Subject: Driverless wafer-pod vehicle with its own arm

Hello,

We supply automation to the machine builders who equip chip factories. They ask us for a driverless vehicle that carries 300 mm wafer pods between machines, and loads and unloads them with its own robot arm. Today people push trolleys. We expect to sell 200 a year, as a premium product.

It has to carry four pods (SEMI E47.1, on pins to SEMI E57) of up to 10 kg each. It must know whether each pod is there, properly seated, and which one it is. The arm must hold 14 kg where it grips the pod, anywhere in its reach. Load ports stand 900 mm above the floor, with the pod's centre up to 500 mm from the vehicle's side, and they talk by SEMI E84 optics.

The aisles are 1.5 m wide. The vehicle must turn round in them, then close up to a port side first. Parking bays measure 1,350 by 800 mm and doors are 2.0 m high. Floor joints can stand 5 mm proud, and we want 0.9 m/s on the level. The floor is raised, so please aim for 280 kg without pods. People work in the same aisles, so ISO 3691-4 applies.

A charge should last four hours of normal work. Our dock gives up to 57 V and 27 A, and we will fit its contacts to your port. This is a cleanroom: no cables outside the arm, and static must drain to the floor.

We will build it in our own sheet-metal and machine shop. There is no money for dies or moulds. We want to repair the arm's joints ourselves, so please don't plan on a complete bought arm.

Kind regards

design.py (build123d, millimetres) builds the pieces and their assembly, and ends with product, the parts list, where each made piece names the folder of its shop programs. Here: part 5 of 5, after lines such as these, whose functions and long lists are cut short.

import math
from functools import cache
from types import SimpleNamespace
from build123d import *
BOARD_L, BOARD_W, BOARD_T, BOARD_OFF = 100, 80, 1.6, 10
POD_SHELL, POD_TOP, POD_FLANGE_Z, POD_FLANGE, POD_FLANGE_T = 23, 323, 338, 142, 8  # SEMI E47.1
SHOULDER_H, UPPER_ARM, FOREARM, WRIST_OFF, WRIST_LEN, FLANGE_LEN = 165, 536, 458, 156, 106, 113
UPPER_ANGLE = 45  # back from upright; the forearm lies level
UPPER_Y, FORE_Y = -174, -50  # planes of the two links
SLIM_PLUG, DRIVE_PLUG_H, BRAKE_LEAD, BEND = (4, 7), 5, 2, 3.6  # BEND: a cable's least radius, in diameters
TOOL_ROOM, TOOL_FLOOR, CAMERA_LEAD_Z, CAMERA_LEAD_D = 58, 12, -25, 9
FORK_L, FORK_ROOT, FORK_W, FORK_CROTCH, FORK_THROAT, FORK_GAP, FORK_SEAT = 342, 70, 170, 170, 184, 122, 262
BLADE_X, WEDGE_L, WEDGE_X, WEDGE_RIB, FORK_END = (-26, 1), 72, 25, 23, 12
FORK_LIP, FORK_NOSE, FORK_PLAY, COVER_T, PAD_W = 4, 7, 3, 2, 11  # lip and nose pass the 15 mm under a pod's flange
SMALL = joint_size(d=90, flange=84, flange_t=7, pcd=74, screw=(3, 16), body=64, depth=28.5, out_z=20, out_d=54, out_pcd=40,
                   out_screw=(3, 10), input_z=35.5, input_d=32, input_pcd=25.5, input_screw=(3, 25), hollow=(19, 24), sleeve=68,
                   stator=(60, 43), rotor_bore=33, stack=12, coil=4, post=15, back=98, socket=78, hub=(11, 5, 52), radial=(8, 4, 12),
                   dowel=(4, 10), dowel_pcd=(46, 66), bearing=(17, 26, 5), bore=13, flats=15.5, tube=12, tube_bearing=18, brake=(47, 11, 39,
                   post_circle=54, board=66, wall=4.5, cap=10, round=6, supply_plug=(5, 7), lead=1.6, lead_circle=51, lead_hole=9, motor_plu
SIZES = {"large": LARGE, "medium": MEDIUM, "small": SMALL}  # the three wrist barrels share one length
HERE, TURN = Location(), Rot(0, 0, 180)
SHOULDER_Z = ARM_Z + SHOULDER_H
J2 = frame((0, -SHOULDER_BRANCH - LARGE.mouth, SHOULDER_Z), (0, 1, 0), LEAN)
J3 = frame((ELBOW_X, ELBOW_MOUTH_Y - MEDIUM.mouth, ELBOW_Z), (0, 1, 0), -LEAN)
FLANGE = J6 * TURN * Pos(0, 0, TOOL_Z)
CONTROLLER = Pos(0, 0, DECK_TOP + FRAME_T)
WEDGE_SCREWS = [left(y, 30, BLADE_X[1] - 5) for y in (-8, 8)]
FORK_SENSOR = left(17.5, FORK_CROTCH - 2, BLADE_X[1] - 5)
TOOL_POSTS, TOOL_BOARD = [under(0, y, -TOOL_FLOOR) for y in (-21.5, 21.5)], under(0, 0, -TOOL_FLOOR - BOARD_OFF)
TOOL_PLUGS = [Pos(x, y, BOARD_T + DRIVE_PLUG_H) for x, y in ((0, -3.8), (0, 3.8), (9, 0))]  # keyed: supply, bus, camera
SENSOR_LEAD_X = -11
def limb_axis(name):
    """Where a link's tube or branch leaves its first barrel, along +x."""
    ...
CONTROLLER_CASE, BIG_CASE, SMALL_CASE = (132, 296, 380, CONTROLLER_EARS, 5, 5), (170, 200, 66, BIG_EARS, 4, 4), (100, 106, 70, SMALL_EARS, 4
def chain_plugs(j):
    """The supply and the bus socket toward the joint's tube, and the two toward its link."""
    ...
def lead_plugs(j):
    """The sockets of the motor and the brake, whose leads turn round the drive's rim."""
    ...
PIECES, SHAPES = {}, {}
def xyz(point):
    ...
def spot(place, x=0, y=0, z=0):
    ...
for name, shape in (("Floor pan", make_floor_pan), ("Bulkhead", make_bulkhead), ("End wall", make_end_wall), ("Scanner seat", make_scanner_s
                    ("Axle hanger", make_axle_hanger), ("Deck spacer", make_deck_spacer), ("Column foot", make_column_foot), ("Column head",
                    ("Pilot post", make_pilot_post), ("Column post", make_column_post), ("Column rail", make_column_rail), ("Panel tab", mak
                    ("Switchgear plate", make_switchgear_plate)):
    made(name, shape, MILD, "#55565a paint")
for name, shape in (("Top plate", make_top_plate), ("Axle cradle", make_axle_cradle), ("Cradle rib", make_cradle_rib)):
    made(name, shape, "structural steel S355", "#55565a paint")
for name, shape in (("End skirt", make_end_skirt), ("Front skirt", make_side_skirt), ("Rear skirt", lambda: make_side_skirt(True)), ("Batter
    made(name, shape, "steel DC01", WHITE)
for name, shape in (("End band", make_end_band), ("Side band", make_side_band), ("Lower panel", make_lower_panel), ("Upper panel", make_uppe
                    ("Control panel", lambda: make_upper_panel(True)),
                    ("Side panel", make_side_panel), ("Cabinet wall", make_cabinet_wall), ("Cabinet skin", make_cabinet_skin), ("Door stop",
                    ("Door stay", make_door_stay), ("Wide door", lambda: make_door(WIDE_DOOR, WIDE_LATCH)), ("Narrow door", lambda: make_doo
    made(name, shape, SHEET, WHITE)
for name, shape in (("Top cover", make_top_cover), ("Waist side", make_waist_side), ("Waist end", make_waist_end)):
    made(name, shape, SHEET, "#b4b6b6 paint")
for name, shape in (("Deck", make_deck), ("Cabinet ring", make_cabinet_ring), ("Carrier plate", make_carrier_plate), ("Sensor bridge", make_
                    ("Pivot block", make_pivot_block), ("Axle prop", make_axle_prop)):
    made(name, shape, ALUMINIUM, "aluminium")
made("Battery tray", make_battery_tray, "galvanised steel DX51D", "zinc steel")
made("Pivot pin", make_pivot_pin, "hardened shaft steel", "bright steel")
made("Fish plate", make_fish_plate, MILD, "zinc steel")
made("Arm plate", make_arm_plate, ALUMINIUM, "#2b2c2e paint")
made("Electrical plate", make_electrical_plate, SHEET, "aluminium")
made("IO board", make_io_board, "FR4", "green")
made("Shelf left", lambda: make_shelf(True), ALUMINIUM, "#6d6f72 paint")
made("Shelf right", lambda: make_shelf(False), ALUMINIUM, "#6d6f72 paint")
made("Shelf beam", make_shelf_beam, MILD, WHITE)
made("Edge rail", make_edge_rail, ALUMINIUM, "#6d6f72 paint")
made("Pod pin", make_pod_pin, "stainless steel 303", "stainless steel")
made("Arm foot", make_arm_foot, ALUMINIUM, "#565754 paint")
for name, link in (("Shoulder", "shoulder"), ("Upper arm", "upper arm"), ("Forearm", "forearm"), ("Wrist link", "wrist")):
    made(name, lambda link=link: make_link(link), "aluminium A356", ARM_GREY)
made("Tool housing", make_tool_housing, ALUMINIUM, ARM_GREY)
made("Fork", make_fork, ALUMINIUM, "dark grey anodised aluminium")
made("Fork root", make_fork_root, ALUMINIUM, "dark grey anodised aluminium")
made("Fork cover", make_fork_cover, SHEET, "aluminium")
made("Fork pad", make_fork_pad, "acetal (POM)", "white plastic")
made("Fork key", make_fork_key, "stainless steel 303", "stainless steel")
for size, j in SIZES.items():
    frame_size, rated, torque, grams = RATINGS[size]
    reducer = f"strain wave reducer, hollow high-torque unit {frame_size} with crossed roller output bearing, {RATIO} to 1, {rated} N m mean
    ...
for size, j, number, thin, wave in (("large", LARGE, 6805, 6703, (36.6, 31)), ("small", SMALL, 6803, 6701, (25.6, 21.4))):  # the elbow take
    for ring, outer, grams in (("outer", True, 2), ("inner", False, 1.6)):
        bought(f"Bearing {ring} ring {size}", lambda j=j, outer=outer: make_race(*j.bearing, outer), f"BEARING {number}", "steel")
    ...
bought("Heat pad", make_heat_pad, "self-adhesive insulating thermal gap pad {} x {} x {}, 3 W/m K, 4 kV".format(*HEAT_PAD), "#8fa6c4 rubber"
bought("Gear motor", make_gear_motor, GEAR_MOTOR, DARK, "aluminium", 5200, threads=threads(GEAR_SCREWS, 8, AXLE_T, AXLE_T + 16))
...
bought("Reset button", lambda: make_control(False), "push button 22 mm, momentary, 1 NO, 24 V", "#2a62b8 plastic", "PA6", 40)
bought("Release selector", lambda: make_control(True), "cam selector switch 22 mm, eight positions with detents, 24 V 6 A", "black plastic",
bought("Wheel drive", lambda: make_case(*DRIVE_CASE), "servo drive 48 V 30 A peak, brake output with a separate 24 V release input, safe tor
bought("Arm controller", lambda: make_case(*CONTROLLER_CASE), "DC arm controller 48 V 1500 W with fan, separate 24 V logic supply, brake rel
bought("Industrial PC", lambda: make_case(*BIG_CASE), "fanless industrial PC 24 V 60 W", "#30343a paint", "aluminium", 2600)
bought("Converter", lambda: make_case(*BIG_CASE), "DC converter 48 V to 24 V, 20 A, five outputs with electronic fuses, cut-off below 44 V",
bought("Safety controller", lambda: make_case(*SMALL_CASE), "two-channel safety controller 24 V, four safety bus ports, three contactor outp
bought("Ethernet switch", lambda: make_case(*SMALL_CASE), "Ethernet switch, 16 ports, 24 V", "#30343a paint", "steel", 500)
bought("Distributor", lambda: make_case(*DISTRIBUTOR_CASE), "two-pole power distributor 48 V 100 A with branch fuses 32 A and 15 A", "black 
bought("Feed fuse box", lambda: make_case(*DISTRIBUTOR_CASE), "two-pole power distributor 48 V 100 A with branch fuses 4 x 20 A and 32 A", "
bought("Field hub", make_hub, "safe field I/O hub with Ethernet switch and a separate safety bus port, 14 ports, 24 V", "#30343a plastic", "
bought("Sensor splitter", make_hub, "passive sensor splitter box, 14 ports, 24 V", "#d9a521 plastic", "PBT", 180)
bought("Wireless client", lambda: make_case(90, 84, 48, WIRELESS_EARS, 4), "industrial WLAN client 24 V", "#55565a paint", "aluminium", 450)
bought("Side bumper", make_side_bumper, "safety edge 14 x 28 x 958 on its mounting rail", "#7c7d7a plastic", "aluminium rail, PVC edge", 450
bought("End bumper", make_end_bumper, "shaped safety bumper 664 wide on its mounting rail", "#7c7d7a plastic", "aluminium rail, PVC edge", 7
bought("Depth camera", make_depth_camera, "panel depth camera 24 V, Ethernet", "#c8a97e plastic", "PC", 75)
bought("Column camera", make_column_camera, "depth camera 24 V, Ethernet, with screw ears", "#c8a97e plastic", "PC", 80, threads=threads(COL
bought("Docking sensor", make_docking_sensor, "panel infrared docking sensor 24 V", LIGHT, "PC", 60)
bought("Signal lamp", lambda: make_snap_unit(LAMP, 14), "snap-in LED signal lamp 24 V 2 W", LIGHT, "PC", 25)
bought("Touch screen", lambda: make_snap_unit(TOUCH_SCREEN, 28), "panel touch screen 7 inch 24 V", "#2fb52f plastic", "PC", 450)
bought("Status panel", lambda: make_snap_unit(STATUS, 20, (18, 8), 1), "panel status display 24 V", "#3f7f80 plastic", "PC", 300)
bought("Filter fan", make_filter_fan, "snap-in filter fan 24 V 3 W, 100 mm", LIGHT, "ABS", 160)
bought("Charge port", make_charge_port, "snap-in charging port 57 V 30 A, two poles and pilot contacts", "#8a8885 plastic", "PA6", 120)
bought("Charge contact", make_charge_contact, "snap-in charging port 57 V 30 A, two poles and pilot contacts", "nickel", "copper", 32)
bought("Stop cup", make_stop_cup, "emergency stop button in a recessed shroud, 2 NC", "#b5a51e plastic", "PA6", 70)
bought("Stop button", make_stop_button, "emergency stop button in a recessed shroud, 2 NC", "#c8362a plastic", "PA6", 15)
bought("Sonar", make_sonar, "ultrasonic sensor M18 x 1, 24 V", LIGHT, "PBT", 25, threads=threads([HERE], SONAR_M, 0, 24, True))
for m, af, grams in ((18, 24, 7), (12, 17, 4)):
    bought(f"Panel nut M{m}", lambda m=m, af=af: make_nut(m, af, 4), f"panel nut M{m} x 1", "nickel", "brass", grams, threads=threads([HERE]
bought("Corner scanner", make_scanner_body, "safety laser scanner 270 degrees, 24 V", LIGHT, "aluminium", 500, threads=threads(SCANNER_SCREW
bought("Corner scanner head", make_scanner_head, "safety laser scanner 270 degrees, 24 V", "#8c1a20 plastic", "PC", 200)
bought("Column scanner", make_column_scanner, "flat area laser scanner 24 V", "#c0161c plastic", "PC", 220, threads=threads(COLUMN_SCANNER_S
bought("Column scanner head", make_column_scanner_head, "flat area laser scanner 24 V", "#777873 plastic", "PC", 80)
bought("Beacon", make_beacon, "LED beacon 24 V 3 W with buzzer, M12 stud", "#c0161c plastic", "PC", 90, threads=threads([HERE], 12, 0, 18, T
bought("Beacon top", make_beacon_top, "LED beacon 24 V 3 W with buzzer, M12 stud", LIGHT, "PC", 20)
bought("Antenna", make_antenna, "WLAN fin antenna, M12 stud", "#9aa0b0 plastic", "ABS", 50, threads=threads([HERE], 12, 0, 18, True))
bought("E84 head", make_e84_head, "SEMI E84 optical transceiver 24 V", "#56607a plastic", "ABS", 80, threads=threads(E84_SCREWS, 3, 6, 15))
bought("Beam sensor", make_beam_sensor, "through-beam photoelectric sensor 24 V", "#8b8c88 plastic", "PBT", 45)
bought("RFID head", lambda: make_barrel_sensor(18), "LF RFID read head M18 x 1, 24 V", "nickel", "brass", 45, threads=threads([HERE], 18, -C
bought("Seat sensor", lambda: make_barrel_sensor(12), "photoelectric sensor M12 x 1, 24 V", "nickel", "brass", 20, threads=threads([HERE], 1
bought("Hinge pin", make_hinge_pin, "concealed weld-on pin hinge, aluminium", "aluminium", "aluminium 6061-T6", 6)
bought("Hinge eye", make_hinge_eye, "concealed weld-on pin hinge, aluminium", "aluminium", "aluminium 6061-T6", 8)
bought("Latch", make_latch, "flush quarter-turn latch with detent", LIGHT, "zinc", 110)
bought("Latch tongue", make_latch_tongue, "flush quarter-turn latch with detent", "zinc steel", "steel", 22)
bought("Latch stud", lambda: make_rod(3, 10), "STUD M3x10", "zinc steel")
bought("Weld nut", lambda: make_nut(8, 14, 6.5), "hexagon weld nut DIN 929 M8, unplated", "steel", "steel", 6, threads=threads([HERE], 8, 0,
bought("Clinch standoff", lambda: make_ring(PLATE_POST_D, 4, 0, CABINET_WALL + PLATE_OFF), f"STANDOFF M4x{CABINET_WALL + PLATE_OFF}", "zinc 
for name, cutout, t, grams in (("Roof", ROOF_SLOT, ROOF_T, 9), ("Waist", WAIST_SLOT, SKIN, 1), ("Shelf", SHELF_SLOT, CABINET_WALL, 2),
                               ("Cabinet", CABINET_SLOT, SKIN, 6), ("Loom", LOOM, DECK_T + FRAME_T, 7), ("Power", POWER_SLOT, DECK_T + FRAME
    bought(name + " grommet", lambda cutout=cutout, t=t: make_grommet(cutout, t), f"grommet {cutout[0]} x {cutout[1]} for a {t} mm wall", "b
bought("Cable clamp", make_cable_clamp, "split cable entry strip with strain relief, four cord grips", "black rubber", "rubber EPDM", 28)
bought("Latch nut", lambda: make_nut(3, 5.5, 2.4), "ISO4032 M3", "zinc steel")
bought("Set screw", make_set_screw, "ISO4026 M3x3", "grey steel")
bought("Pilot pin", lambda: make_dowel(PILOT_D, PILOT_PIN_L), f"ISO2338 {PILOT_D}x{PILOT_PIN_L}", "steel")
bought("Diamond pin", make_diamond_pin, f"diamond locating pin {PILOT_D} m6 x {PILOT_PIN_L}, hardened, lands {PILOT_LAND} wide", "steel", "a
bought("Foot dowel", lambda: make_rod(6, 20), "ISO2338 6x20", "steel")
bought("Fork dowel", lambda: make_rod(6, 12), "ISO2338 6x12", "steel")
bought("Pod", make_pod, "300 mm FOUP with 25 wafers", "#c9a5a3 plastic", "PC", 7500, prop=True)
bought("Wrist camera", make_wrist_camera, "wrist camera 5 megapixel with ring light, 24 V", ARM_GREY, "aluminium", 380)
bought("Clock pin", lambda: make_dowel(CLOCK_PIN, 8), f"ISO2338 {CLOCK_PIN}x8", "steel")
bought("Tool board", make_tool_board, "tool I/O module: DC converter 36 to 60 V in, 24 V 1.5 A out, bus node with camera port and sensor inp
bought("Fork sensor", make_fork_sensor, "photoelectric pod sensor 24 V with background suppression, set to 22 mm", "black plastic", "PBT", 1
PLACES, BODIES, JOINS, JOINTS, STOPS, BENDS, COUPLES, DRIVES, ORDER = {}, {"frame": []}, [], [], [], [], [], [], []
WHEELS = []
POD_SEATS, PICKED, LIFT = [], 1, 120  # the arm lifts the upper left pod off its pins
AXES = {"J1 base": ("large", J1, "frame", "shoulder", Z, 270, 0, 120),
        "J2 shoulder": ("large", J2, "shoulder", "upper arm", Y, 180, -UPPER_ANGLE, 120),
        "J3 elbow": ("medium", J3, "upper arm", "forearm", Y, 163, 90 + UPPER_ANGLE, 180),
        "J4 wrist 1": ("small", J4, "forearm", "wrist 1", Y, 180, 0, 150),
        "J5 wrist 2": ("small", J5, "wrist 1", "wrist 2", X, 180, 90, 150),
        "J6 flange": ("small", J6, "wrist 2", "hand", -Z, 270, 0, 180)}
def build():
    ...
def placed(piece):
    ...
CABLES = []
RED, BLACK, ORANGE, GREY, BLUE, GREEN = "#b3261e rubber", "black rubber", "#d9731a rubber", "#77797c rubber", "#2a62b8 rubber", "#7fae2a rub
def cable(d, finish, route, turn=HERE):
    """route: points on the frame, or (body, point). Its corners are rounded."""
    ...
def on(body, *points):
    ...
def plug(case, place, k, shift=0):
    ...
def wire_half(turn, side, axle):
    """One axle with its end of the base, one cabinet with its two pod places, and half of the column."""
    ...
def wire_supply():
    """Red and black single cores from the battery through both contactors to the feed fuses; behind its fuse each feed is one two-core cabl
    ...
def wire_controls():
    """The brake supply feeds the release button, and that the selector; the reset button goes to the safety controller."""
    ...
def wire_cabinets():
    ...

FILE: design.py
def wire_arm():
    """48 V, 0 V and the bus go from drive to drive, and twist in the tube of each joint. The two cores share one plug and the bus has its own, and they are threaded one after the other."""
    # each bundle passes its tube in a PTFE spiral wrap, which is not drawn
    joints = [(SIZES[size], at, before, after) for size, at, before, after, *rest in AXES.values()]

    def abreast(d, body, place):
        return [(body, spot(place, 0, k * (d + 0.2))) for k in (-1, 0, 1)]

    def plugged(d, body, supply, bus):
        return [(body, spot(supply, 0, k * (d + 0.2) / 2)) for k in (-1, 1)] + [(body, spot(bus))]

    def chain(d, route):
        for finish, points in zip((RED, BLACK, BLUE), zip(*route)):
            cable(d, finish, points)

    def ways(n, d):
        """The ways from joint n's sockets: through its tube to the output side, and round its motor to the link."""
        j, at, before, after = joints[n]
        housing, output = (after, before) if n < 2 else (before, after)
        drops, side = (DRIVE_PLUG_H, DRIVE_PLUG_H + BEND * d), j.room - j.d / 23
        apex = j.board_z - BOARD_T - drops[1]
        plugs = [[plugged(d, housing, *[at * Pos(0, 0, j.board_z - drop) * p for p in pair]) for drop in drops] for pair in chain_plugs(j)]
        limb = at * Pos(side, 0, limb_axis(("shoulder", "upper arm", "upper arm", "forearm", "wrist", "wrist")[n]).position.Z + (n == 2) * (J2.position.Y - J3.position.Y))
        return (plugs[0] + [abreast(d, housing, at * Pos(0, 0, apex)), abreast(d, output, at * Pos(0, 0, j.out_z + j.hub[1]))],
                plugs[1] + [abreast(d, housing, at * Pos(side, 0, apex)), abreast(d, housing, limb)])

    top = plug(CONTROLLER_CASE, CONTROLLER, 2)
    chain(3.2, [abreast(3.2, "frame", top * TURN * Rot(0, 0, 90))] + ways(0, 3.2)[0][::-1])
    chain(3.2, ways(0, 3.2)[1] + ways(1, 3.2)[0][::-1])
    chain(3.2, ways(1, 3.2)[1] + ways(2, 3.2)[1][::-1])
    chain(2.2, ways(2, 2.2)[0] + [abreast(2.2, "forearm", J3 * Pos(0, 0, FORE_Y - J3.position.Y))] + ways(3, 2.2)[1][::-1])
    for n in (3, 4):
        chain(2.2, ways(n, 2.2)[0] + ways(n + 1, 2.2)[1][::-1])
    board = FLANGE * TOOL_BOARD
    chain(2.2, ways(5, 2.2)[0] + [plugged(2.2, "hand", *[board * p * Pos(0, 0, z) for p in TOOL_PLUGS[:2]]) for z in (10, 0)])
    for finish, y in ((BLACK, -1.2), (BLUE, 1.2)):  # the camera: 24 V in two cores, data
        cable(2.2, finish, on("hand", *[spot(FLANGE, x, y, CAMERA_LEAD_Z) for x in (TOOL_PLUGS[2].position.X + SLIM_PLUG[0] / 2, SMALL.d / 2)]))
    sensor = [spot(FLANGE * FORK_SENSOR, 0, y, 12) for y in (-48, -8)]
    cable(2.2, GREY, on("hand", spot(board, SENSOR_LEAD_X, 0, -DRIVE_PLUG_H), spot(FLANGE, SENSOR_LEAD_X, 0, 40), *sensor))
    lug = FLANGE * WEDGE_SCREWS[0] * Pos(0, 0, 2)  # bonds the anodised fork to the bus cable's screen, and so to the chassis
    cable(1.6, GREEN, on("hand", spot(board, SENSOR_LEAD_X, 2.2, -DRIVE_PLUG_H), spot(FLANGE, SENSOR_LEAD_X, -2.2, FORK_END + 2), spot(lug, 0, -8), spot(lug, 0, -3.5)))
    for n, (j, at, before, after) in enumerate(joints):
        body, motor, brake = after if n < 2 else before, *lead_plugs(j)

        def round_rim(seat, d, start, shift=0):
            """start: points (radius, z) on the way from the motor or the brake to the drive's rim."""
            r, z = seat.position.Y, j.board_z - BOARD_T - DRIVE_PLUG_H
            route = start + [(j.loop, z - BEND * d), (abs(r), z - BEND * d), (abs(r), z)]
            return on(body, *[spot(at, shift, math.copysign(u, r), z) for u, z in route])

        phases = [(j.lead_circle / 2, j.stack_z - j.stack - j.coil), (j.lead_circle / 2, j.brake_z - 2.5), (j.loop, j.board_z + 1.5)]
        for k in (-1, 0, 1):
            cable(j.lead, ORANGE, round_rim(motor, j.lead, phases, k * (j.lead + 0.2)))
        cable(BRAKE_LEAD, GREY, round_rim(brake, BRAKE_LEAD, [(r, j.brake_z - j.brake[1] / 2) for r in (j.brake[0] / 2, j.loop)]))


def cables():
    wire_half(HERE, "rear", "frame")
    wire_half(TURN, "front", "rocker")
    wire_supply()
    wire_controls()
    wire_cabinets()
    wire_arm()
    return CABLES


# ---------------------------------------------------------------- the robot at work
def fork_pose(back, rise):
    """The arm's angles with the fork level, pointing at the column, so far back from the picked pod's flange and so far above it."""
    x, y, z = POD_SEATS[PICKED][0].position
    x, z = x - FORK_SEAT - FLANGE_LEN - back, z + POD_FLANGE_Z - BLADE_X[0] - FORK_LIP + rise + WRIST_LEN - SHOULDER_Z
    reach = math.sqrt(x * x + y * y - WRIST_OFF ** 2)
    base = math.degrees(math.atan2(-y, -x) - math.atan2(WRIST_OFF, reach))
    span = math.hypot(reach, z)
    lean = math.degrees(math.atan2(reach, z) - math.acos((UPPER_ARM ** 2 + span ** 2 - FOREARM ** 2) / (2 * UPPER_ARM * span)))
    fold = 180 - math.degrees(math.acos((UPPER_ARM ** 2 + FOREARM ** 2 - span ** 2) / (2 * UPPER_ARM * FOREARM)))
    angles = (base, UPPER_ANGLE - lean, -fold - 90 - UPPER_ANGLE, lean + fold - 180, base - 180, 180)
    return dict(zip(AXES, xyz(angles)))


def show():
    def glide(seconds, poses):
        return [{"move": pose, "seconds": round(seconds / len(poses), 3), "steady": True} for pose in poses]

    heights, low = [LIFT * k / 6 for k in range(7)], (POD_TOP - POD_FLANGE_Z + FORK_LIP - FORK_NOSE) / 2
    lifts = [{**fork_pose(0, h - 0.3), "pod lift": h} for h in heights]
    return ([{"move": {"roll": 500}, "seconds": 1.2}, {"move": {"J1 base": 90}, "seconds": 1.2},  # the arm unfolds only at a standstill
             {"move": fork_pose(170, 160), "seconds": 1.6}, {"move": fork_pose(170, low), "seconds": 0.4}]
            + glide(0.8, [fork_pose(170 - 34 * k, low) for k in range(1, 6)]) + glide(1.2, lifts) + glide(1, lifts[-2::-1]))


if __name__ == "__main__":
    build()
    assembly = Compound(children=[
        *placed("Floor pan"),  # Floor pan
        *placed("Bulkhead"),  # Bulkhead
        *placed("End wall"),  # End wall
        *placed("Scanner seat"),  # Scanner seat
        *placed("Top plate"),  # Top plate
        *placed("Deck spacer"),  # Deck spacer
        *placed("Panel tab"),  # Panel tab
        *placed("Pilot post"),  # Pilot post
        *placed("Weld nut"),  # Weld nut
        *placed("Earth strap"),  # Earth strap
        *placed("Strap washer"),  # Strap washer
        *placed("Button screw M5x10"),  # Button screw M5x10
        *placed("Battery tray"),  # Battery tray
        *placed("Clinch nut M6"),  # Clinch nut M6
        *placed("Clinch nut M4"),  # Clinch nut M4
        *placed("Battery socket"),  # Battery socket
        *placed("Main fuse"),  # Main fuse
        *placed("Cap screw M4x10"),  # Cap screw M4x10
        *placed("Cap screw M4x8"),  # Cap screw M4x8
        *placed("Slide shim"),  # Slide shim
        *placed("Battery slide"),  # Battery slide
        *placed("Cap screw M5x12"),  # Cap screw M5x12
        *placed("Wheel drive"),  # Wheel drive
        *placed("Cable clamp"),  # Cable clamp
        *placed("Field hub"),  # Field hub
        *placed("Corner scanner"),  # Corner scanner
        *placed("Corner scanner head"),  # Corner scanner head
        *placed("Sonar"),  # Sonar
        *placed("Panel nut M18"),  # Panel nut M18
        *placed("Axle cradle"),  # Axle cradle
        *placed("Cradle rib"),  # Cradle rib
        *placed("Pivot block"),  # Pivot block
        *placed("Cap screw M8x25"),  # Cap screw M8x25
        *placed("Pivot bush"),  # Pivot bush
        *placed("Axle prop"),  # Axle prop
        *placed("Cap screw M8x20"),  # Cap screw M8x20
        *placed("Axle hanger"),  # Axle hanger
        *placed("Pivot pin"),  # Pivot pin
        *placed("End washer"),  # End washer
        *placed("Gear motor"),  # Gear motor
        *placed("Gear shaft"),  # Gear shaft
        *placed("Wheel key"),  # Wheel key
        *placed("Wheel hub left"),  # Wheel hub left
        *placed("Wheel roller left"),  # Wheel roller left
        *placed("Wheel hub right"),  # Wheel hub right
        *placed("Wheel roller right"),  # Wheel roller right
        *placed("Cap screw M8x16"),  # Cap screw M8x16
        *placed("Bump stop"),  # Bump stop
        *placed("Roof grommet"),  # Roof grommet
        *placed("Sensor splitter"),  # Sensor splitter
        *placed("Top cover"),  # Top cover
        *placed("Button screw M4x6"),  # Button screw M4x6
        *placed("Waist side"),  # Waist side
        *placed("Waist grommet"),  # Waist grommet
        *placed("Waist end"),  # Waist end
        *placed("Pilot pin"),  # Pilot pin
        *placed("Diamond pin"),  # Diamond pin
        *placed("Deck"),  # Deck
        *placed("Cap screw M8x130"),  # Cap screw M8x130
        *placed("Column foot"),  # Column foot
        *placed("Column post"),  # Column post
        *placed("Switchgear plate"),  # Switchgear plate
        *placed("Column rail"),  # Column rail
        *placed("Column head"),  # Column head
        *placed("Cap screw M8x140"),  # Cap screw M8x140
        *placed("Arm controller"),  # Arm controller
        *placed("Cap screw M5x10"),  # Cap screw M5x10
        *placed("Loom grommet"),  # Loom grommet
        *placed("Power grommet"),  # Power grommet
        *placed("Distributor"),  # Distributor
        *placed("Feed fuse box"),  # Feed fuse box
        *placed("Contactor"),  # Contactor
        *placed("Precharge relay"),  # Precharge relay
        *placed("Brake supply"),  # Brake supply
        *placed("Arm plate"),  # Arm plate
        *placed("Countersunk screw M8x30"),  # Countersunk screw M8x30
        *placed("Beacon"),  # Beacon
        *placed("Beacon top"),  # Beacon top
        *placed("Antenna"),  # Antenna
        *placed("Wireless client"),  # Wireless client
        *placed("Cap screw M4x12"),  # Cap screw M4x12
        *placed("Sensor bridge"),  # Sensor bridge
        *placed("E84 head"),  # E84 head
        *placed("Countersunk screw M3x12"),  # Countersunk screw M3x12
        *placed("Cap screw M4x40"),  # Cap screw M4x40
        *placed("Side panel"),  # Side panel
        *placed("Button screw M4x8"),  # Button screw M4x8
        *placed("Status panel"),  # Status panel
        *placed("Cabinet grommet"),  # Cabinet grommet
        *placed("Cabinet wall"),  # Cabinet wall
        *placed("Clinch standoff"),  # Clinch standoff
        *placed("Shelf grommet"),  # Shelf grommet
        *placed("Cabinet ring"),  # Cabinet ring
        *placed("Button screw M4x12"),  # Button screw M4x12
        *placed("Electrical plate"),  # Electrical plate
        *placed("Button screw M4x10"),  # Button screw M4x10
        *placed("Industrial PC"),  # Industrial PC
        *placed("Safety controller"),  # Safety controller
        *placed("Standoff M3x10"),  # Standoff M3x10
        *placed("IO board"),  # IO board
        *placed("Button screw M3x6"),  # Button screw M3x6
        *placed("Cap screw M5x25"),  # Cap screw M5x25
        *placed("Converter"),  # Converter
        *placed("Ethernet switch"),  # Ethernet switch
        *placed("Cabinet skin"),  # Cabinet skin
        *placed("Door stop"),  # Door stop
        *placed("Wide door"),  # Wide door
        *placed("Hinge pin"),  # Hinge pin
        *placed("Hinge eye"),  # Hinge eye
        *placed("Latch stud"),  # Latch stud
        *placed("Latch"),  # Latch
        *placed("Latch tongue"),  # Latch tongue
        *placed("Latch nut"),  # Latch nut
        *placed("Door stay"),  # Door stay
        *placed("Cap screw M6x8"),  # Cap screw M6x8
        *placed("Touch screen"),  # Touch screen
        *placed("Filter fan"),  # Filter fan
        *placed("Stop cup"),  # Stop cup
        *placed("Stop button"),  # Stop button
        *placed("Fish plate"),  # Fish plate
        *placed("Lower panel"),  # Lower panel
        *placed("Narrow door"),  # Narrow door
        *placed("Upper panel"),  # Upper panel
        *placed("Column scanner"),  # Column scanner
        *placed("Column scanner head"),  # Column scanner head
        *placed("Column camera"),  # Column camera
        *placed("Side band"),  # Side band
        *placed("Signal lamp"),  # Signal lamp
        *placed("End band"),  # End band
        *placed("Carrier plate"),  # Carrier plate
        *placed("Pod pin"),  # Pod pin
        *placed("Countersunk screw M5x12"),  # Countersunk screw M5x12
        *placed("RFID head"),  # RFID head
        *placed("Seat sensor"),  # Seat sensor
        *placed("Panel nut M12"),  # Panel nut M12
        *placed("Beam sensor"),  # Beam sensor
        *placed("Cap screw M5x16"),  # Cap screw M5x16
        *placed("Shelf beam"),  # Shelf beam
        *placed("Clinch nut M5"),  # Clinch nut M5
        *placed("Cap screw M6x12"),  # Cap screw M6x12
        *placed("Edge rail"),  # Edge rail
        *placed("Shelf left"),  # Shelf left
        *placed("Countersunk screw M5x16"),  # Countersunk screw M5x16
        *placed("Control panel"),  # Control panel
        *placed("Release button"),  # Release button
        *placed("Release selector"),  # Release selector
        *placed("Reset button"),  # Reset button
        *placed("Shelf right"),  # Shelf right
        *placed("Battery"),  # Battery
        *placed("Battery runner"),  # Battery runner
        *placed("Countersunk screw M4x12"),  # Countersunk screw M4x12
        *placed("Thumb screw"),  # Thumb screw
        *placed("Front skirt"),  # Front skirt
        *placed("Docking sensor"),  # Docking sensor
        *placed("Charge port"),  # Charge port
        *placed("Charge contact"),  # Charge contact
        *placed("End skirt"),  # End skirt
        *placed("Depth camera"),  # Depth camera
        *placed("Side bumper"),  # Side bumper
        *placed("End bumper"),  # End bumper
        *placed("Rear skirt"),  # Rear skirt
        *placed("Isolator"),  # Isolator
        *placed("Battery hatch"),  # Battery hatch
        *placed("Foot dowel"),  # Foot dowel
        *placed("Arm foot"),  # Arm foot
        *placed("Cap screw M10x30"),  # Cap screw M10x30
        *placed("Shoulder"),  # Shoulder
        *placed("Clock pin"),  # Clock pin
        *placed("Reducer housing large"),  # Reducer housing large
        *placed("Reducer output large"),  # Reducer output large
        *placed("Wave generator large"),  # Wave generator large
        *placed("Joint dowel large"),  # Joint dowel large
        *placed("Rotor shaft large"),  # Rotor shaft large
        *placed("Cap screw M4x35"),  # Cap screw M4x35
        *placed("Rotor large"),  # Rotor large
        *placed("Bearing outer ring large"),  # Bearing outer ring large
        *placed("Bearing inner ring large"),  # Bearing inner ring large
        *placed("Motor carrier large"),  # Motor carrier large
        *placed("Stator large"),  # Stator large
        *placed("Wave washer large"),  # Wave washer large
        *placed("Brake large"),  # Brake large
        *placed("Brake disc large"),  # Brake disc large
        *placed("Cap screw M3x25"),  # Cap screw M3x25
        *placed("Motor encoder ring large"),  # Motor encoder ring large
        *placed("Standoff M3x25"),  # Standoff M3x25
        *placed("Lip seal large"),  # Lip seal large
        *placed("Output flange large"),  # Output flange large
        *placed("Cable tube large"),  # Cable tube large
        *placed("Joint drive large"),  # Joint drive large
        *placed("Heat pad"),  # Heat pad
        *placed("Tube bridge large"),  # Tube bridge large
        *placed("Tube bearing outer ring large"),  # Tube bearing outer ring large
        *placed("Tube bearing inner ring large"),  # Tube bearing inner ring large
        *placed("Button screw M3x12"),  # Button screw M3x12
        *placed("Output encoder ring large"),  # Output encoder ring large
        *placed("Lock ring large"),  # Lock ring large
        *placed("Joint cap large"),  # Joint cap large
        *placed("Cap O-ring large"),  # Cap O-ring large
        *placed("Set screw"),  # Set screw
        *placed("Upper arm"),  # Upper arm
        *placed("Reducer housing medium"),  # Reducer housing medium
        *placed("Reducer output medium"),  # Reducer output medium
        *placed("Wave generator medium"),  # Wave generator medium
        *placed("Joint dowel medium"),  # Joint dowel medium
        *placed("Rotor shaft medium"),  # Rotor shaft medium
        *placed("Cap screw M3x30"),  # Cap screw M3x30
        *placed("Rotor medium"),  # Rotor medium
        *placed("Motor carrier medium"),  # Motor carrier medium
        *placed("Stator medium"),  # Stator medium
        *placed("Brake medium"),  # Brake medium
        *placed("Brake disc medium"),  # Brake disc medium
        *placed("Cap screw M3x20"),  # Cap screw M3x20
        *placed("Standoff M3x20"),  # Standoff M3x20
        *placed("Cap screw M4x20"),  # Cap screw M4x20
        *placed("Lip seal medium"),  # Lip seal medium
        *placed("Output flange medium"),  # Output flange medium
        *placed("Cable tube medium"),  # Cable tube medium
        *placed("Joint drive medium"),  # Joint drive medium
        *placed("Tube bridge medium"),  # Tube bridge medium
        *placed("Joint cap medium"),  # Joint cap medium
        *placed("Cap O-ring medium"),  # Cap O-ring medium
        *placed("Countersunk screw M6x16"),  # Countersunk screw M6x16
        *placed("Forearm"),  # Forearm
        *placed("Reducer housing small"),  # Reducer housing small
        *placed("Reducer output small"),  # Reducer output small
        *placed("Wave generator small"),  # Wave generator small
        *placed("Joint dowel small"),  # Joint dowel small
        *placed("Rotor shaft small"),  # Rotor shaft small
        *placed("Rotor small"),  # Rotor small
        *placed("Bearing outer ring small"),  # Bearing outer ring small
        *placed("Bearing inner ring small"),  # Bearing inner ring small
        *placed("Motor carrier small"),  # Motor carrier small
        *placed("Stator small"),  # Stator small
        *placed("Wave washer small"),  # Wave washer small
        *placed("Brake small"),  # Brake small
        *placed("Brake disc small"),  # Brake disc small
        *placed("Cap screw M3x16"),  # Cap screw M3x16
        *placed("Motor encoder ring small"),  # Motor encoder ring small
        *placed("Standoff M3x15"),  # Standoff M3x15
        *placed("Lip seal small"),  # Lip seal small
        *placed("Output flange small"),  # Output flange small
        *placed("Cable tube small"),  # Cable tube small
        *placed("Cap screw M3x10"),  # Cap screw M3x10
        *placed("Joint drive small"),  # Joint drive small
        *placed("Tube bridge small"),  # Tube bridge small
        *placed("Tube bearing outer ring small"),  # Tube bearing outer ring small
        *placed("Tube bearing inner ring small"),  # Tube bearing inner ring small
        *placed("Output encoder ring small"),  # Output encoder ring small
        *placed("Lock ring small"),  # Lock ring small
        *placed("Joint cap small"),  # Joint cap small
        *placed("Cap O-ring small"),  # Cap O-ring small
        *placed("Wrist link"),  # Wrist link
        *placed("Tool housing"),  # Tool housing
        *placed("Tool board"),  # Tool board
        *placed("Wrist camera"),  # Wrist camera
        *placed("Fork root"),  # Fork root
        *placed("Fork dowel"),  # Fork dowel
        *placed("Fork"),  # Fork
        *placed("Fork key"),  # Fork key
        *placed("Countersunk screw M3x8"),  # Countersunk screw M3x8
        *placed("Fork pad"),  # Fork pad
        *placed("Cap screw M6x20"),  # Cap screw M6x20
        *placed("Fork sensor"),  # Fork sensor
        *placed("Cap screw M3x8"),  # Cap screw M3x8
        *placed("Fork cover"),  # Fork cover
        *placed("Pod"),  # Pod
    ])
    product = {
        "name": "Wafer-pod carrier with six-axis arm",
        "yearly": 200,

        "pieces": PIECES,
        "bodies": BODIES,
        "joins": JOINS,
        "joints": JOINTS,
        "stops": STOPS,
        "bends": BENDS,
        "couples": COUPLES,
        "drives": DRIVES,
        "rolls": {"along": [1, 0, 0], "wheels": WHEELS},  # it also runs sideways and turns on the spot
        "tools": [{"on": "Fork-1", "at": spot(FLANGE, BLADE_X[0] + FORK_LIP, 0, FORK_SEAT), "payload_kg": 14}],  # the arm's rating, taken at the fork's seat; a full pod is 7.5 to 10 kg
        "carries": [{"on": pins, "newtons": 100} for place, pins in POD_SEATS],
        # Supply rails
        #   48 V, 80 A fuse: battery (own fuse; dead when drawn), socket, main fuse, isolator, distributor, and 0 V back to the socket (red and black 16 mm2). No mains is on board.
        #   Charging, 57 V 27 A: port, charge contactor, 32 A fuse in the distributor (2 x 4 mm2). The dock feeds that contactor's coil through the pilot contacts,
        #     so the port is dead off the dock, and a flat vehicle charges. The safety controller can only break that circuit.
        #   48 V switched: distributor, two contactors in series, feed fuse box (16 mm2). At rated power it carries 4 x 9 + 31 = 67 A.
        #     The first closes without load. The precharge relay then bridges the second through 10 ohm (5.7 A at most), which closes 1 s later, on full DC links.
        #     Each wheel drive has its own 20 A slow fuse and 2 x 2.5 mm2 (9 A rated, 30 A for 2 s); the arm controller has 32 A and 2 x 4 mm2.
        #   48 V arm, 30 A peak: arm controller to the six joint drives in a chain, with the bus beside it. The thin-wall wires are 4 mm2 to the elbow,
        #     and 1.5 mm2 behind the elbow drive's 15 A fuse (three wrist motors of 200 W draw 12.5 A).
        #   24 V in the hand, 1.5 A: the tool board makes it from the chain's 48 V, for the wrist camera and the fork sensor.
        #   24 V, 20 A, unswitched: distributor (15 A fuse, 2 x 1.5 mm2), converter, and from its five 8 A outputs (2 x 1 mm2) to the PC, the safety controller,
        #     the Ethernet switch, the arm controller's and joint drives' logic, and the brake supply; on in their trunks to the field hubs and IO boards.
        #   24 V brake release, 3 A, from the brake supply's own battery (thin red cables): release button, selector, and from there to all four wheel drives (1.2 A)
        #     or through the arm controller to one joint's drive. A brake is free only while the button is held, with both contactors open or the pack flat or out;
        #     a joint's drive then shorts its motor, so that the link sinks slowly.
        #   Static: the chassis drains through two drag straps and the rollers. The arm's links and the fork (green lead) hang on the bus cable's screen.
        # Data
        #   The Ethernet switch joins the PC, the arm controller, all four field hubs and the rear screen (blue cables); the front screen is on the PC.
        #   Each field hub also has its own safety bus straight to the safety controller (orange cables), which passes neither switch nor PC.
        # Drivers and inputs
        #   Wheel motor and its brake: wheel drive, orange cable; its encoder: blue cable; bus and safe torque off: from the end hub. Sideways ramps are set to 0.2 g.
        #   Joint motor: its joint drive, orange lead; brake: grey lead; both encoder rings are read on the drive, which counts whole turns even without supply.
        #   Wrist camera and fork sensor: the tool board, then the arm's bus to the arm controller and on to the PC.
        #   Corner scanner, bumpers, sonars, depth cameras, charge pilot: the end hub. Column scanner and camera, status panel, E84 head, beacon, WLAN: the column hub.
        #   RFID head, seat and beam sensors, signal lamp: a splitter, then the IO board, which also switches the fan. Docking sensor, battery board and IO boards: the PC.
        #   Both stop buttons, the reset button, the coils and mirror contacts of contactors and precharge relay, and the arm controller's stop input and folded signal: the safety controller,
        #     orange cables. The drives ramp down (stop category 1), then the contactors drop and the brakes close, until the reset button is pressed.
        #     Until the arm is folded, the safety controller keeps the wheel drives' torque off and their brakes closed. Only the release button can still free them.
        "cables": cables(),
        "order": ORDER,
        "show": show(),
        "spec": {"size": [1200, None, None], "volts": 48, "grams": 280000},
    }
